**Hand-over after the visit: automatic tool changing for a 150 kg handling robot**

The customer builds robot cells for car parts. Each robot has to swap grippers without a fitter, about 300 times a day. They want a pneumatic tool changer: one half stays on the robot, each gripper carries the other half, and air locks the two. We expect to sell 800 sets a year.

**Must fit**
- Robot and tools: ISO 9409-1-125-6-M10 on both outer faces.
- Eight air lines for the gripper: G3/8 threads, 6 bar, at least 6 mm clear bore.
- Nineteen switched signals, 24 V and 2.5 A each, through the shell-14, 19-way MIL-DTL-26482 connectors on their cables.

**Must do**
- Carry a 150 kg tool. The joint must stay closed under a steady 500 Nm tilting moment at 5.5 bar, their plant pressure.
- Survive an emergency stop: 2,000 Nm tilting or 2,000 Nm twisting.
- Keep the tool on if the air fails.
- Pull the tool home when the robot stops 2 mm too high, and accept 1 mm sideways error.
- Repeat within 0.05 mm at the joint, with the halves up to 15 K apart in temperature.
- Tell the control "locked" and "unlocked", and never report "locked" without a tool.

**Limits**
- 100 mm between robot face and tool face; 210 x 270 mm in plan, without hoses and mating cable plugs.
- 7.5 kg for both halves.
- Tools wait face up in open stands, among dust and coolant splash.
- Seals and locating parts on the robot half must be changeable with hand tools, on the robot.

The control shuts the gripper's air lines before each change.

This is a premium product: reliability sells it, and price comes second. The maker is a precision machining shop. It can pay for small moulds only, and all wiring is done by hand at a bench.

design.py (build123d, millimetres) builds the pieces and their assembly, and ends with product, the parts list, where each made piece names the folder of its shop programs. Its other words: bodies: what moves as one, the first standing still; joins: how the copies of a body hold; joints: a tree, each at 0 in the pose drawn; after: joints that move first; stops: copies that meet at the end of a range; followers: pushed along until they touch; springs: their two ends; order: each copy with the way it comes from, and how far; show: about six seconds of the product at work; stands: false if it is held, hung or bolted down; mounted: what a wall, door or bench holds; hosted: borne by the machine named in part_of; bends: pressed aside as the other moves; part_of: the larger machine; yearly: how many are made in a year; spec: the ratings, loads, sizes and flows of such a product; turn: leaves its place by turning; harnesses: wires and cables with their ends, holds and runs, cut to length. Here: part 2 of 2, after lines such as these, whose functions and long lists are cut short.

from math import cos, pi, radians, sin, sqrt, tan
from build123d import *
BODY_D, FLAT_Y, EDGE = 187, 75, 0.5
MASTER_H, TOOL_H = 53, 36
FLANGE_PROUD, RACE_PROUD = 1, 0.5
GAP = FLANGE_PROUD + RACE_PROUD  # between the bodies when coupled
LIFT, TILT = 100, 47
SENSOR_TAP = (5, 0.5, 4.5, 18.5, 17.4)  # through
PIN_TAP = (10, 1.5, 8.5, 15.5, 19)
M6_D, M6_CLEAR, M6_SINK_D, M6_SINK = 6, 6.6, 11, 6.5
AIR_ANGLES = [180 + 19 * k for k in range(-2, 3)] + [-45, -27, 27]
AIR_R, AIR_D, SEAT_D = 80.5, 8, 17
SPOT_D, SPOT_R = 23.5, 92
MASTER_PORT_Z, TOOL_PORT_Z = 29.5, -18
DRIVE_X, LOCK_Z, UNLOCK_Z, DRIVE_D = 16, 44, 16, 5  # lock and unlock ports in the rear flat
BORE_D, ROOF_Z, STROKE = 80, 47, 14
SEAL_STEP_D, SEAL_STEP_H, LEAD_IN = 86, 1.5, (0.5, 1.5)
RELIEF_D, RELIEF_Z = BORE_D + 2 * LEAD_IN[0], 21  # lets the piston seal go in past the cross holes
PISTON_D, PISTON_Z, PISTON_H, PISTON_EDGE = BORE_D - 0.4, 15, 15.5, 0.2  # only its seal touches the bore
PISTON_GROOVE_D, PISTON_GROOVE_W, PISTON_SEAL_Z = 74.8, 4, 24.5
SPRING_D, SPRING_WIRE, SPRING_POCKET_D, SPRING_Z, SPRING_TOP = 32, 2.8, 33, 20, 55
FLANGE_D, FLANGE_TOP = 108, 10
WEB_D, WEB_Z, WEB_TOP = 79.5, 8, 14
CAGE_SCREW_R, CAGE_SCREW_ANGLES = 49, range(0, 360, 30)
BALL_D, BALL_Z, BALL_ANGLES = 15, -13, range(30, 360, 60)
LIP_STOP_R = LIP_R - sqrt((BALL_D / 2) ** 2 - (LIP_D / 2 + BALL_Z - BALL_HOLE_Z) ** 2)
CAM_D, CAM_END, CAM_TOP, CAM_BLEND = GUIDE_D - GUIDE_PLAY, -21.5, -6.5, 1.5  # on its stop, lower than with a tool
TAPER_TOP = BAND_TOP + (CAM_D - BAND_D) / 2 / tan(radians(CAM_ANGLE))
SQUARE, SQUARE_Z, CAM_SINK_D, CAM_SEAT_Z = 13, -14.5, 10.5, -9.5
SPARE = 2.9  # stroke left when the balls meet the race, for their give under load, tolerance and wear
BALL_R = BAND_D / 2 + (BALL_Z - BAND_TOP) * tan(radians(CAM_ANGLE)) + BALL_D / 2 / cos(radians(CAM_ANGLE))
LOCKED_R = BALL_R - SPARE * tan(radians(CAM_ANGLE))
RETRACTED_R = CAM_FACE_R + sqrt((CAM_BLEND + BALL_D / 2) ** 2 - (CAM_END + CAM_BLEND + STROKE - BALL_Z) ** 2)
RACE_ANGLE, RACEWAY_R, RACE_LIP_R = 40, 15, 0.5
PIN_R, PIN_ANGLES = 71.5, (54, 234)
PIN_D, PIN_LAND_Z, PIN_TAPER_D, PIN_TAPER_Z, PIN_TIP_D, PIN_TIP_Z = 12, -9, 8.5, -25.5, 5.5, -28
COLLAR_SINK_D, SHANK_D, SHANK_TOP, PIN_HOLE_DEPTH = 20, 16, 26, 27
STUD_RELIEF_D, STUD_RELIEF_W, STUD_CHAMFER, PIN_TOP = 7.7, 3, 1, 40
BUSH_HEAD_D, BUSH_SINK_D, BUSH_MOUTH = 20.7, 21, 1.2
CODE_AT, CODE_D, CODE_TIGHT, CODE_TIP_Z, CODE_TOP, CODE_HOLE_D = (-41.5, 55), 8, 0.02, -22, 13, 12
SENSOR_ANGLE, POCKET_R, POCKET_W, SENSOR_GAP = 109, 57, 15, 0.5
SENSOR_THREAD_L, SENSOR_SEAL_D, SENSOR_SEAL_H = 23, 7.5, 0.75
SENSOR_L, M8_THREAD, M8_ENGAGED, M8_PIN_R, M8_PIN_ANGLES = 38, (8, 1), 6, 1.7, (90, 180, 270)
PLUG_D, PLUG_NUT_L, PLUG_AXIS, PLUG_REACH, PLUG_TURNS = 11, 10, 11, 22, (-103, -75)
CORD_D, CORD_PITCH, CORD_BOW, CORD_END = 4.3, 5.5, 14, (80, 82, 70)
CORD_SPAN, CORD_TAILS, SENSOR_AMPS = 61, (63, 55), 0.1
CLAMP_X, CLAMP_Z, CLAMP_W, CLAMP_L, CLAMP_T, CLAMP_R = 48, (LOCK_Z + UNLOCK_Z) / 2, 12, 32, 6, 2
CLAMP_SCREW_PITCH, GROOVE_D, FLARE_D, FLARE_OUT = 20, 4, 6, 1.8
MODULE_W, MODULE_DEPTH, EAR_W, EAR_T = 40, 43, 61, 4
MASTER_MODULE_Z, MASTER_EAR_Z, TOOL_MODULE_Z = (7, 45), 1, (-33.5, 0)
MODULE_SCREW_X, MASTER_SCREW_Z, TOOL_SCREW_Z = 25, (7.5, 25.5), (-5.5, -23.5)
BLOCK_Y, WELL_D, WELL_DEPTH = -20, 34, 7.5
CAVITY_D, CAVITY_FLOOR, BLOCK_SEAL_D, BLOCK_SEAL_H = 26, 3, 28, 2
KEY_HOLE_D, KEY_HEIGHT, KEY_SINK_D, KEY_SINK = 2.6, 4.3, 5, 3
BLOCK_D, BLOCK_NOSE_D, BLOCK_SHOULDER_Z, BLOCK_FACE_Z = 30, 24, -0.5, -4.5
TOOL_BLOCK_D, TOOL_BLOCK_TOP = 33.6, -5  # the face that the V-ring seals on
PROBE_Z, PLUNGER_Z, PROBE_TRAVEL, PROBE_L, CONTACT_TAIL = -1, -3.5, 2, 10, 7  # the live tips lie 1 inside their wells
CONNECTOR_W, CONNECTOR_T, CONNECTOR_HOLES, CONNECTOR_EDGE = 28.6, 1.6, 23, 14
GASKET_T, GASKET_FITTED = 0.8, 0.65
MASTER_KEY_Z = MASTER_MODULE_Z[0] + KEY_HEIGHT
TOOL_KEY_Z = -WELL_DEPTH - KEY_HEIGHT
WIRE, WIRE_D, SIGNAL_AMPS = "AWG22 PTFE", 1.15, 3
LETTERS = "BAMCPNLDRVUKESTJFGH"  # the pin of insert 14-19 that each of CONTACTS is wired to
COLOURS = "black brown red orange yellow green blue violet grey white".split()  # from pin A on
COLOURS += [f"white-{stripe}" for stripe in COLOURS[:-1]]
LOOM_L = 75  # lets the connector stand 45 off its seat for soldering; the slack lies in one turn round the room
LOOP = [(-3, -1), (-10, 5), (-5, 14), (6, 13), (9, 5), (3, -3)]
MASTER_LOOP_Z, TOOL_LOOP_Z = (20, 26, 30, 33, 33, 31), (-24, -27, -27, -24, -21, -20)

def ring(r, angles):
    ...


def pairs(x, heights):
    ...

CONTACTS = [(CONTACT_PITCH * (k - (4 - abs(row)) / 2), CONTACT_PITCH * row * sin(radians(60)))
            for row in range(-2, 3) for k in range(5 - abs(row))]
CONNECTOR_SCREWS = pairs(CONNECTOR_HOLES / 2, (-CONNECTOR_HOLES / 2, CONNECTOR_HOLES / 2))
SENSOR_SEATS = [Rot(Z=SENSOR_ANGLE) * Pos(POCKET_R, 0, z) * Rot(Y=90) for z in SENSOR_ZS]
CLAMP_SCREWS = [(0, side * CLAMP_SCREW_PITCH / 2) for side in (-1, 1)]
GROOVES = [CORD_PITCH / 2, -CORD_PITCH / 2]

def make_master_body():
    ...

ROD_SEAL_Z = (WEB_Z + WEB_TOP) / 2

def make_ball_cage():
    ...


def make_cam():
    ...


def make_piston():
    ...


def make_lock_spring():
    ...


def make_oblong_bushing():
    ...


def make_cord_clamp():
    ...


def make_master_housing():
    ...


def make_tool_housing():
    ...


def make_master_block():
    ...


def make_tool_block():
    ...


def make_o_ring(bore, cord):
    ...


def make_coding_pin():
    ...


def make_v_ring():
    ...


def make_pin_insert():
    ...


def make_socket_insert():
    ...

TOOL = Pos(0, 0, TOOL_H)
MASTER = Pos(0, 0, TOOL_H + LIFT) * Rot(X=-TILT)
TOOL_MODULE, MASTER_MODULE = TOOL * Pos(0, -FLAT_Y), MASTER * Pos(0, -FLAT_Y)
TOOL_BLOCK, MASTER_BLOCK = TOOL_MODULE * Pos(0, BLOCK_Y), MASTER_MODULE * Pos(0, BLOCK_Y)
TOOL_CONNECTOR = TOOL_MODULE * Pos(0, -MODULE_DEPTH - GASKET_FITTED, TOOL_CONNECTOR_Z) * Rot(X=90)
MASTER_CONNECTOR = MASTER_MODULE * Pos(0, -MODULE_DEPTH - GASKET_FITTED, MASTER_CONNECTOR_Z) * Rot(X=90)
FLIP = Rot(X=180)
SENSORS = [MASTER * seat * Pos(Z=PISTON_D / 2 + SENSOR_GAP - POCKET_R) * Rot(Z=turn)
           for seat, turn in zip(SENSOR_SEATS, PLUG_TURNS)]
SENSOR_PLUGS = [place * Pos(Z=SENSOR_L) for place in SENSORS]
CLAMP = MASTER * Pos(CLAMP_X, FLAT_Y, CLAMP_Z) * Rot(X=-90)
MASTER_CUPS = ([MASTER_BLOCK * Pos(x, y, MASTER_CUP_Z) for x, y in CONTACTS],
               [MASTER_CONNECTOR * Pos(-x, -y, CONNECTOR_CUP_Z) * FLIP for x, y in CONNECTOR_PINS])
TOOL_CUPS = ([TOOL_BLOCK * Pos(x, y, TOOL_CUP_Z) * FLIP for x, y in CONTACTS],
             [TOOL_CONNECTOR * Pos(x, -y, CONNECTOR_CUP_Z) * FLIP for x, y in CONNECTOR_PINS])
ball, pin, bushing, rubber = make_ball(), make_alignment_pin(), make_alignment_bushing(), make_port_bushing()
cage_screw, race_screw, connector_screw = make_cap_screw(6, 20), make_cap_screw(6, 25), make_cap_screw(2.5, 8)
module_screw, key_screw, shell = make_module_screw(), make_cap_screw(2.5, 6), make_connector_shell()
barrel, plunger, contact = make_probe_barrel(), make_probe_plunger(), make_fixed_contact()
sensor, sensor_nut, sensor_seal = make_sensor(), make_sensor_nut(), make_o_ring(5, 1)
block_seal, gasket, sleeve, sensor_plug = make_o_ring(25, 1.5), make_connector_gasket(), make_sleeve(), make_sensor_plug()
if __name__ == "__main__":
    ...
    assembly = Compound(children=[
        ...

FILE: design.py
        TOOL * Rot(Z=PIN_ANGLES[1]) * Pos(PIN_R, 0) * make_oblong_bushing(),  # Oblong bushing
        TOOL_MODULE * make_tool_housing(),  # Tool housing
        TOOL_BLOCK * make_tool_block(),  # Tool block
        *[TOOL_BLOCK * Pos(x, y, TOOL_BLOCK_TOP) * contact for x, y in CONTACTS],  # Fixed contact
        TOOL_BLOCK * Pos(Z=-WELL_DEPTH - BLOCK_SEAL_H / 2) * block_seal,  # Block seal
        TOOL_MODULE * Pos(0, -KEY_SINK, TOOL_KEY_Z) * Rot(X=-90) * key_screw,  # Key screw
        TOOL_CONNECTOR * Pos(Z=-GASKET_FITTED) * gasket,  # Connector gasket
        TOOL_CONNECTOR * shell,  # Tool connector shell
        TOOL_CONNECTOR * make_socket_insert(),  # Tool connector insert
        *[cup * sleeve for cups in TOOL_CUPS for cup in cups],  # Sleeve
        *[TOOL_CONNECTOR * Pos(x, y, CONNECTOR_T) * connector_screw for x, y in CONNECTOR_SCREWS],  # Connector screw
        *[TOOL_MODULE * Pos(x, -EAR_T, z) * Rot(X=90) * module_screw for x, z in pairs(MODULE_SCREW_X, TOOL_SCREW_Z)],  # Module screw
        MASTER * make_master_body(),  # Master body
        MASTER * make_ball_cage(),  # Ball cage
        *[MASTER * Pos(x, y, M6_SINK - FLANGE_PROUD) * FLIP * cage_screw for x, y in ring(CAGE_SCREW_R, CAGE_SCREW_ANGLES)],  # Cage screw
        MASTER * Pos(Z=FLANGE_TOP + SEAL_STEP_H / 2) * make_o_ring(82, 2),  # Cage seal
        MASTER * Pos(Z=ROD_SEAL_Z) * make_o_ring(19.5, 2),  # Rod seal
        MASTER * make_piston(),  # Piston
        MASTER * Pos(Z=PISTON_SEAL_Z) * make_o_ring(74.5, 3),  # Piston seal
        MASTER * Pos(Z=SPRING_Z) * make_lock_spring(),  # Lock spring
        MASTER * make_cam(),  # Cam
        MASTER * Pos(Z=CAM_SEAT_Z) * FLIP * cage_screw,  # Cam screw
        *[MASTER * Pos(x, y, BALL_Z) * ball for x, y in ring(BALL_R, BALL_ANGLES)],  # Ball
        *[MASTER * Pos(x, y) * pin for x, y in ring(PIN_R, PIN_ANGLES)],  # Alignment pin
        MASTER * Pos(*CODE_AT) * make_coding_pin(),  # Coding pin
        *[MASTER * Pos(x, y) * rubber for x, y in ring(AIR_R, AIR_ANGLES)],  # Port bushing
        *[place * sensor for place in SENSORS],  # Sensor
        *[MASTER * seat * sensor_nut for seat in SENSOR_SEATS],  # Sensor nut
        *[MASTER * seat * Pos(Z=-SENSOR_SEAL_H / 2) * sensor_seal for seat in SENSOR_SEATS],  # Sensor seal
        *[place * sensor_plug for place in SENSOR_PLUGS],  # Sensor plug
        CLAMP * make_cord_clamp(),  # Cord clamp
        *[CLAMP * Pos(x, y, CLAMP_T) * module_screw for x, y in CLAMP_SCREWS],  # Clamp screw
        MASTER_MODULE * make_master_housing(),  # Master housing
        MASTER_BLOCK * make_master_block(),  # Master block
        MASTER_BLOCK * Pos(Z=BLOCK_SHOULDER_Z) * make_v_ring(),  # V-ring
        *[MASTER_BLOCK * Pos(x, y, PROBE_Z) * barrel for x, y in CONTACTS],  # Probe barrel
        *[MASTER_BLOCK * Pos(x, y, PLUNGER_Z) * plunger for x, y in CONTACTS],  # Probe plunger
        MASTER_BLOCK * Pos(Z=MASTER_MODULE_Z[0] + BLOCK_SEAL_H / 2) * block_seal,  # Block seal
        MASTER_MODULE * Pos(0, -KEY_SINK, MASTER_KEY_Z) * Rot(X=-90) * key_screw,  # Key screw
        MASTER_CONNECTOR * Pos(Z=-GASKET_FITTED) * gasket,  # Connector gasket
        MASTER_CONNECTOR * shell,  # Master connector shell
        MASTER_CONNECTOR * make_pin_insert(),  # Master connector insert
        *[cup * sleeve for cups in MASTER_CUPS for cup in cups],  # Sleeve
        *[MASTER_CONNECTOR * Pos(x, y, CONNECTOR_T) * connector_screw for x, y in CONNECTOR_SCREWS],  # Connector screw
        *[MASTER_MODULE * Pos(x, -EAR_T, z) * Rot(X=90) * module_screw for x, z in pairs(MODULE_SCREW_X, MASTER_SCREW_Z)],  # Module screw
    ])


def point(x, y, z, frame=MASTER):
    return list((frame * Pos(x, y, z)).position)


def way(x, y, z, frame=MASTER):
    return list((frame * Pos(x, y, z)).position - frame.position)


def copies(name, last, first=1):
    return [f"{name}-{k}" for k in range(first, last + 1)]


def put(names, direction, travel):
    return {"put": names, "from": direction, "travel": travel}


def made(folder, material, finish, **more):
    return {"folder": folder, "material": material, "finish": finish, **more}


def thread(male, size, start, end, x=0, y=0, frame=Location()):
    return {"male": male, "d": size[0], "pitch": size[1], "from": point(x, y, start, frame), "to": point(x, y, end, frame)}


def soldered(copy, cups):
    """The end of a loom at one field of solder cups."""
    middle = cups[WAYS // 2]
    return {"on": copy, "by": "solder", "at": point(0, 0, 0, middle), "out": way(*ABOVE, middle),
            "pins": {letter: point(0, 0, 0, cup) for letter, cup in zip(LETTERS, cups)}}


def loom(side, after, cups, block, heights):
    """One wire from each contact to the connector pin of its letter, so that pin A of the master meets socket A of the tool."""
    return {"name": f"{side} loom", "after": after,
            "ends": {"block": soldered(f"{side} block-1", cups[0]), "connector": soldered(f"{side} connector insert-1", cups[1])},
            "runs": [["block", LOOM_L, *[point(x, y, z, block) for (x, y), z in zip(LOOP, heights)], "connector"]],
            "wires": [[f"signal {letter}", f"block.{letter}", f"connector.{letter}", f"{WIRE} {colour}", SIGNAL_AMPS]
                      for letter, colour in zip(sorted(LETTERS), COLOURS)]}


def cord(k, signal):
    """From a sensor's plug through the clamp; it goes on in the robot's dress pack to the control."""
    plug, groove, (x, y, z) = SENSOR_PLUGS[k - 1], GROOVES[k - 1], CORD_END
    return {"name": f"{signal} sensor cord", "after": f"Sensor plug-{k}",
            "ends": {"sensor": {"on": f"Sensor-{k}", "drawn": f"Sensor plug-{k}", "by": "M8 3",
                                "keyed": f"a label {signal.upper()} on its cord",
                                "at": point(PLUG_REACH, 0, PLUG_AXIS, plug), "out": way(1, 0, 0, plug)},
                     "robot": {"by": "open", "body": "master", "at": point(x + groove, y, z), "out": way(*BELOW)}},
            "holds": {"clamp": {"by": "Cord clamp-1", "at": point(0, groove, GROOVE_D / 2, CLAMP), "along": way(1, 0, 0, CLAMP),
                                "after": "Cord clamp-1"}},
            "runs": [["sensor", CORD_SPAN, point(DRIVE_X, FLAT_Y + CORD_BOW, CLAMP_Z - groove),
                      "clamp", CORD_TAILS[k - 1], "robot"]],
            "cables": [{"kind": "3x0.25 PUR robot cable", "d": CORD_D, "from": "sensor", "to": "robot",
                        "cores": [[net, pin, pin, colour, SENSOR_AMPS] for net, pin, colour in
                                  (("+24V", "1", "brown"), ("0V", "3", "blue"), (signal.upper(), "4", "black"))]}]}


ABOVE, BELOW, FRONT, BEHIND = [0, 0, 1], [0, 0, -1], [0, -1, 0], [0, 1, 0]
BLACK, HARD = "#3c3e40 anodised", "stainless steel 440C"
PROBE = "spring contact probe 2.2 mm, knurled, gold plated, 3 A"
PLUG = "connector MIL-DTL-26482 14-19P, box mount"
SOCKET = "connector MIL-DTL-26482 14-19S, box mount"
BAR, LOCKING_FORCE, PEAK_MOMENT, PEAK_TORQUE, PAYLOAD = 5.5, 12000, 2350, 2350, 150  # bar, N, Nm, Nm, kg
THRUST = BAR / 10 * pi * BORE_D ** 2 / 4  # the cam and race tapers multiply it by 4.9 at a friction of 0.08
# The peak moment tips the tool about the rim of the flange: the pull on the farthest ball, and the side load on the cam
CONTACT_R = LOCKED_R + BALL_D / 2 * sin(radians(RACE_ANGLE))
PULL_RATE = 1000 * PEAK_MOMENT / sum((FLANGE_D / 2 + y) ** 2 for _, y in ring(CONTACT_R, BALL_ANGLES))
BALL_PULL = PULL_RATE * (FLANGE_D / 2 + CONTACT_R)
SIDE_LOAD = PULL_RATE * len(BALL_ANGLES) / 2 * CONTACT_R * tan(radians(RACE_ANGLE))
SENSOR_WAY = way(cos(radians(SENSOR_ANGLE)), sin(radians(SENSOR_ANGLE)), 0)
BALLS = list(enumerate(ring(1, BALL_ANGLES), 1))
PROBES, WAYS = list(enumerate(CONTACTS, 1)), len(CONTACTS)
# The sleeves at tool block, tool connector, master block and master connector, and the copies that they sit on
SLEEVES = [copies("Sleeve", (k + 1) * WAYS, k * WAYS + 1) for k in range(4)]
SLEEVED = [copies("Fixed contact", WAYS), ["Tool connector insert-1"] * WAYS,
           copies("Probe barrel", WAYS), ["Master connector insert-1"] * WAYS]

product = {
    "name": "Pneumatic robot tool changer",
    "yearly": 800,
    "part_of": "industrial robot",
    "stands": False,
    "mounted": ["Tool body-1", "Master body-1"],  # on the tool in its stand, and on the moving wrist of the robot
    "pieces": {
        "Master body": made("master_body", "aluminium 7075-T6", BLACK, threads=[
            *[thread(False, PIN_TAP, PIN_HOLE_DEPTH, PIN_HOLE_DEPTH + PIN_TAP[3], *at) for at in ring(PIN_R, PIN_ANGLES)],
            *[thread(False, SENSOR_TAP, -SENSOR_SEAL_H, RELIEF_D / 2 - POCKET_R, frame=seat) for seat in SENSOR_SEATS]]),
        "Tool body": made("tool_body", "aluminium 7075-T6", BLACK),
        "Ball cage": made("ball_cage", HARD, "stainless steel"),
        "Cam": made("cam", HARD, "stainless steel"),
        "Race": made("race", HARD, "stainless steel"),
        "Alignment pin": made("alignment_pin", HARD, "stainless steel",
                              threads=[thread(True, PIN_TAP, SHANK_TOP + STUD_RELIEF_W, PIN_TOP)]),
        "Alignment bushing": made("alignment_bushing", HARD, "stainless steel"),
        "Oblong bushing": made("oblong_bushing", HARD, "stainless steel"),
        "Piston": made("piston", "stainless steel 420", "stainless steel"),  # magnetic, for the sensors
        "Lock spring": made("lock_spring", "spring steel", "blackened steel"),
        "Port bushing": made("port_bushing", "rubber NBR", "#38393b rubber"),
        "Master housing": made("master_housing", "aluminium 6061-T6", BLACK),
        "Tool housing": made("tool_housing", "aluminium 6061-T6", BLACK),
        "Cord clamp": made("cord_clamp", "aluminium 6061-T6", BLACK),
        "Master block": made("master_block", "PBT-GF30 V0", "#38393b plastic"),
        "Tool block": made("tool_block", "PBT-GF30 V0", "black plastic"),
        "Ball": {"bought": "BALL 15", "finish": "chrome"},
        "Coding pin": {"bought": "hardened dowel pin 8 m6 x 35 with M5 pull-out thread", "material": "stainless steel 420",
                       "finish": "stainless steel", "grams": 12},
        # The M6 screws are class 12.9, zinc flake coated; screws and alignment pins go in with threadlocker
        "Cage screw": {"bought": "ISO4762 M6x20", "finish": "zinc steel"},
        "Cam screw": {"bought": "ISO4762 M6x20", "finish": "zinc steel"},
        "Race screw": {"bought": "ISO4762 M6x25", "finish": "zinc steel"},
        "Module screw": {"bought": "ISO10642 M4x12", "finish": "stainless steel"},
        "Clamp screw": {"bought": "ISO10642 M4x12", "finish": "stainless steel"},
        "Connector screw": {"bought": "ISO4762 M2.5x8", "finish": "stainless steel"},
        "Key screw": {"bought": "ISO4762 M2.5x6", "finish": "stainless steel"},
        "Piston seal": {"bought": "ORING 74.5x3", "material": "rubber NBR"},
        "Rod seal": {"bought": "ORING 19.5x2", "material": "rubber NBR"},
        "Cage seal": {"bought": "ORING 82x2", "material": "rubber NBR"},
        "Sensor seal": {"bought": "ORING 5x1", "material": "rubber NBR"},
        "Block seal": {"bought": "ORING 25x1.5", "material": "rubber NBR"},
        "Connector gasket": {"bought": "flange gasket for MIL-DTL-26482 shell 14", "material": "rubber CR",
                             "finish": "black rubber", "grams": 0.5},
        "V-ring": {"bought": "V-ring seal VA-25", "material": "rubber NBR", "finish": "black rubber", "grams": 2},
        "Sensor": {"bought": "inductive proximity sensor M5x0.5, flush, pressure-proof, 1 mm on steel, 24 V 0.3 W, PNP, with M8 plug",
                   "material": "stainless steel 303", "finish": "stainless steel", "grams": 5,
                   "threads": [thread(True, SENSOR_TAP, 0, SENSOR_THREAD_L),
                               thread(True, M8_THREAD, SENSOR_L - M8_ENGAGED - 1, SENSOR_L)]},
        "Sensor plug": {"bought": "angled M8 cable socket, 3 pins, 60 V 4 A, IP67, insert in four positions, gland 3.5 to 5 mm",
                        "material": "PA6", "finish": "black plastic", "grams": 8,
                        "threads": [thread(False, M8_THREAD, -M8_ENGAGED, 0)]},
        "Sleeve": {"bought": "thin-wall heat-shrink sleeve 2.4/1.2 x 4.5, cross-linked polyolefin", "material": "LDPE",
                   "finish": "black plastic", "grams": 0.01},
        "Sensor nut": {"bought": "ISO4035 M5x0.5", "finish": "stainless steel"},  # locks the set gap, with thread sealant
        "Probe barrel": {"bought": PROBE, "material": "brass C360", "finish": "gold", "grams": 0.2},
        "Probe plunger": {"bought": PROBE, "material": "brass C360", "finish": "gold", "grams": 0.07},
        "Fixed contact": {"bought": "knurled contact pin 2.2 mm with solder cup, gold plated, 3 A",
                          "material": "brass C360", "finish": "gold", "grams": 0.3},
        "Master connector shell": {"bought": PLUG, "material": "aluminium 6061-T6", "finish": "aluminium", "grams": 10},
        "Master connector insert": {"bought": PLUG, "material": "PBT-GF30", "finish": "#f0e6c0 plastic", "grams": 8},
        "Tool connector shell": {"bought": SOCKET, "material": "aluminium 6061-T6", "finish": "aluminium", "grams": 10},
        "Tool connector insert": {"bought": SOCKET, "material": "PBT-GF30", "finish": "dark grey plastic", "grams": 9},
    },
    "bodies": {
        "tool": ["Tool body-1"],
        "master": ["Master body-1", "Ball cage-1", "Cage seal-1", "Rod seal-1", "Lock spring-1", "Master housing-1",
                   "Master block-1", "V-ring-1", "Key screw-2", "Master connector shell-1", "Master connector insert-1",
                   "Block seal-2", "Connector gasket-2", *copies("Sensor nut", 2),
                   "Cord clamp-1", *copies("Clamp screw", 2), *copies("Sensor plug", 2), *SLEEVES[2], *SLEEVES[3],
                   *copies("Cage screw", 12), *copies("Alignment pin", 2), "Coding pin-1", *copies("Port bushing", 8),
                   *copies("Sensor", 2), *copies("Sensor seal", 2), *copies("Probe barrel", WAYS),
                   *copies("Connector screw", 8, 5), *copies("Module screw", 8, 5)],
        "piston": ["Piston-1", "Piston seal-1", "Cam-1", "Cam screw-1"],
        **{f"probe {k}": [f"Probe plunger-{k}"] for k, _ in PROBES},
        **{f"ball {k}": [f"Ball-{k}"] for k, _ in BALLS},
    },
    "joins": [
        *[[name, "Master body-1", "press"] for name in copies("Port bushing", 8)],
        *[[name, "Tool body-1", "press"] for name in ("Alignment bushing-1", "Oblong bushing-1")],
        *[[name, "Master block-1", "press"] for name in copies("Probe barrel", WAYS)],
        ["Coding pin-1", "Master body-1", "press"],
        ["V-ring-1", "Master block-1", "press"],  # stretched over the nose of the block
        *[[name, "Tool block-1", "press"] for name in copies("Fixed contact", WAYS)],
        *[[*pair, "press"] for end in zip(SLEEVES, SLEEVED) for pair in zip(*end)],  # shrunk on with hot air
    ],
    "joints": [
        {"name": "robot", "type": "turn-slide", "on": "tool", "moves": "master", "at": point(0, 0, 0), "axis": ABOVE,
         "about": [1, 0, 0], "range": {"slide": [GAP - LIFT, 0], "turn": [0, TILT]}, "hosted": True,
         "after": {"robot.turn": TILT, "piston": STROKE}},
        # Air drives it both ways; 0 is the end of the lock stroke without a tool, SPARE where a tool stops it
        {"name": "piston", "type": "slide", "on": "master", "moves": "piston", "at": point(0, 0, PISTON_SEAL_Z),
         "axis": way(*ABOVE), "range": [0, STROKE]},
        *[{"name": f"probe {k}", "type": "slide", "on": "master", "moves": f"probe {k}",
           "at": point(x, y, PROBE_Z, MASTER_BLOCK), "axis": way(*ABOVE), "range": [0, PROBE_TRAVEL]}
          for k, (x, y) in PROBES],
        *[{"name": f"ball {k}", "type": "slide", "on": "master", "moves": f"ball {k}",
           "at": point(BALL_R * x, BALL_R * y, BALL_Z), "axis": way(x, y, 0),
           "range": [RETRACTED_R - BALL_R, LIP_STOP_R - BALL_R]}
          for k, (x, y) in BALLS],
    ],
    "stops": [
        {"joint": "piston", "at": 0, "between": ["Piston-1", "Ball cage-1"]},
        {"joint": "piston", "at": STROKE, "between": ["Piston-1", "Master body-1"]},
        {"joint": "robot.slide", "at": GAP - LIFT, "between": ["Ball cage-1", "Race-1"]},
    ],
    "followers": [
        # The balls roll loose, with no spring: the cam pushes them out and the race pushes them in
        *[{"joint": f"ball {k}", "between": [f"Ball-{k}", "Cam-1"], "toward": -1} for k, _ in BALLS],
        *[{"joint": f"probe {k}", "between": [f"Probe plunger-{k}", f"Fixed contact-{k}"], "toward": -1} for k, _ in PROBES],
    ],
    "bends": [["V-ring-1", "Tool block-1"]],
    # Without air a load can push the cam back as far as its band, and the spring holds it there; air alone drives the stroke
    "springs": [{"copy": "Lock spring-1", "from": ["piston", point(0, 0, SPRING_Z)], "to": ["master", point(0, 0, SPRING_TOP)]}],
    "harnesses": [loom("Master", "Probe barrel-1", MASTER_CUPS, MASTER_BLOCK, MASTER_LOOP_Z),
                  loom("Tool", "Fixed contact-1", TOOL_CUPS, TOOL_BLOCK, TOOL_LOOP_Z),
                  cord(1, "Lock"), cord(2, "Unlock")],
    "order": [
        {"put": ["Tool body-1"]},
        put(["Alignment bushing-1"], ABOVE, 25),
        put(["Oblong bushing-1"], ABOVE, 25),  # on an oblong mandrel whose arm locates in the round bushing
        put(["Race-1"], ABOVE, 20),
        put(copies("Race screw", 6), BELOW, 40),
        # The wires are soldered to a block and sleeved on the bench, led out through the housing, and soldered and sleeved
        # at the loose connector, which is turned as it goes home, so that they coil in the room
        {"group": "tool module", "steps": [
            {"put": ["Tool block-1"]},
            put(copies("Fixed contact", WAYS), ABOVE, 15),
            put(SLEEVES[0], BELOW, 10),
            put(["Block seal-1"], BELOW, 12),
            put(["Tool housing-1"], BELOW, 20),
            put(["Key screw-1"], BEHIND, 12),
            put(["Connector gasket-1"], FRONT, 10),
            {"group": "tool connector", "steps": [{"put": ["Tool connector shell-1", "Tool connector insert-1"]},
                                                  put(SLEEVES[1], BEHIND, 10)]},
            put(["@tool connector"], FRONT, 45),
            put(copies("Connector screw", 4), FRONT, 25)]},
        put(["@tool module"], FRONT, 20),
        put(copies("Module screw", 4), FRONT, 70),
        {"group": "master", "steps": [
            {"put": ["Master body-1"]},
            put(copies("Alignment pin", 2), way(*BELOW), 45),
            put(["Coding pin-1"], way(*BELOW), 20),
            put(["Lock spring-1"], way(*BELOW), 80),
            {"group": "piston", "steps": [{"put": ["Piston-1"]}, put(["Piston seal-1"], way(*ABOVE), 20)]},
            put(["@piston"], way(*BELOW), 70),
            put(["Cage seal-1"], way(*BELOW), 45),
            {"group": "cage", "steps": [{"put": ["Ball cage-1"]}, put(["Rod seal-1"], way(*ABOVE), 10)]},
            put(["@cage"], way(*BELOW), 45),
            put(copies("Cage screw", 12), way(*BELOW), 55),
            *[{"put": [f"Ball-{k}"], "path": [way(-BALL_R * x / 2, -BALL_R * y / 2, 0), way(0, 0, -30)]} for k, (x, y) in BALLS],
            put(["Cam-1"], way(*BELOW), 35),
            put(["Cam screw-1"], way(*BELOW), 45),
            put(copies("Port bushing", 8), way(*BELOW), 15),
            put(copies("Sensor seal", 2), SENSOR_WAY, 45),
            *[step for k in (1, 2) for step in (
                {"group": f"sensor {k}", "steps": [{"put": [f"Sensor nut-{k}"]}, put([f"Sensor-{k}"], SENSOR_WAY, 25)]},
                put([f"@sensor {k}"], SENSOR_WAY, 60))],
            put(copies("Sensor plug", 2), SENSOR_WAY, 25),
            put(["Cord clamp-1"], way(*BEHIND), 15),
            put(copies("Clamp screw", 2), way(*BEHIND), 20),
            {"group": "master module", "steps": [
                {"put": ["Master block-1"]},
                put(copies("Probe barrel", WAYS) + copies("Probe plunger", WAYS), way(*BELOW), 25),
                put(SLEEVES[2], way(*ABOVE), 10),
                put(["Block seal-2"], way(*ABOVE), 12),
                put(["Master housing-1"], way(*ABOVE), 20),
                put(["Key screw-2"], way(*BEHIND), 12),
                put(["V-ring-1"], way(*BELOW), 10),
                put(["Connector gasket-2"], way(*FRONT), 10),
                {"group": "master connector", "steps": [{"put": ["Master connector shell-1", "Master connector insert-1"]},
                                                        put(SLEEVES[3], way(*BEHIND), 10)]},
                put(["@master connector"], way(*FRONT), 45),
                put(copies("Connector screw", 8, 5), way(*FRONT), 25)]},
            put(["@master module"], way(*FRONT), 20),
            put(copies("Module screw", 8, 5), way(*FRONT), 70)]},
        put(["@master"], ABOVE, 30),
    ],
    "show": [
        {"move": {"piston": STROKE}, "seconds": 1},
        {"move": {"robot.turn": TILT}, "seconds": 1},
        {"move": {"robot.slide": GAP - LIFT}, "seconds": 1.2},
        {"move": {"piston": SPARE}, "seconds": 0.7},
        {"move": {"piston": STROKE}, "seconds": 0.7},
        {"move": {"robot.slide": 0}, "seconds": 1},
        {"move": {"robot.turn": 0, "piston": 0}, "seconds": 1},
    ],
    "spec": {
        "grams": 6500,
        "volts": 24,  # of the sensors; the robot's control supplies and fuses them
        "mates": [["Master body-1", "robot tool 125", point(0, 0, MASTER_H), way(*ABOVE)],
                  ["Tool body-1", "robot flange 125", [0, 0, 0], BELOW],
                  *[["Master body-1", "G1/8 port", point(DRIVE_X, FLAT_Y, z), way(*BEHIND)] for z in (LOCK_Z, UNLOCK_Z)],
                  *[[body, "G3/8 port", point(SPOT_R * x, SPOT_R * y, z, frame), way(x, y, 0, frame)]
                    for body, z, frame in (("Master body-1", MASTER_PORT_Z, MASTER), ("Tool body-1", TOOL_PORT_Z, TOOL))
                    for x, y in ring(1, AIR_ANGLES[2::2])]],
        "work": [{"drive": "piston", "by": "fluid", "out": "ball 1", "travel": BALL_R - RETRACTED_R, "rated": THRUST}],
        "loads": [{"in": "Master body-1", "bar": 7},
                  {"on": "Race-1", "newtons": LOCKING_FORCE, "way": ABOVE},
                  {"on": "Ball cage-1", "newtons": LOCKING_FORCE, "way": way(*BELOW)},
                  {"on": "Tool body-1", "newtons": 9.81 * PAYLOAD, "way": BELOW},
                  {"on": "Race-1", "newtons": BALL_PULL / cos(radians(RACE_ANGLE)),
                   "way": [0, sin(radians(RACE_ANGLE)), cos(radians(RACE_ANGLE))],
                   "at": point(0, CONTACT_R, GAP + BALL_Z + BALL_D / 2 * cos(radians(RACE_ANGLE)), TOOL)},
                  {"on": "Ball cage-1", "newtons": BALL_PULL, "way": way(*BELOW), "at": point(0, LOCKED_R, BALL_Z - BALL_D / 2)},
                  {"on": "Cam-1", "newtons": SIDE_LOAD, "way": way(*FRONT), "at": point(0, CAM_D / 2, TAPER_TOP)},
                  *[{"on": f"Alignment pin-{k}", "newtons": 1000 * PEAK_TORQUE / (2 * PIN_R), "way": way(-y, x, 0),
                     "at": point(PIN_R * x, PIN_R * y, (PIN_LAND_Z - GAP - BUSH_MOUTH) / 2)}
                    for k, (x, y) in enumerate(ring(1, PIN_ANGLES), 1)]],
        "flows": [*[{"of": "air", "bar": BAR, "in": point(DRIVE_X, FLAT_Y - 2, port), "out": point(0, -30, room), "bore": 3}
                    for port, room in ((LOCK_Z, ROOF_Z - 1), (UNLOCK_Z, (WEB_TOP + PISTON_Z) / 2))],
                  *[{"of": "air", "bar": 7, "in": point(2 - SPOT_R, 0, z, frame), "out": point(-AIR_R, 0, -3, frame), "bore": 7}
                    for z, frame in ((MASTER_PORT_Z, MASTER), (TOOL_PORT_Z, TOOL))]],
    },
}
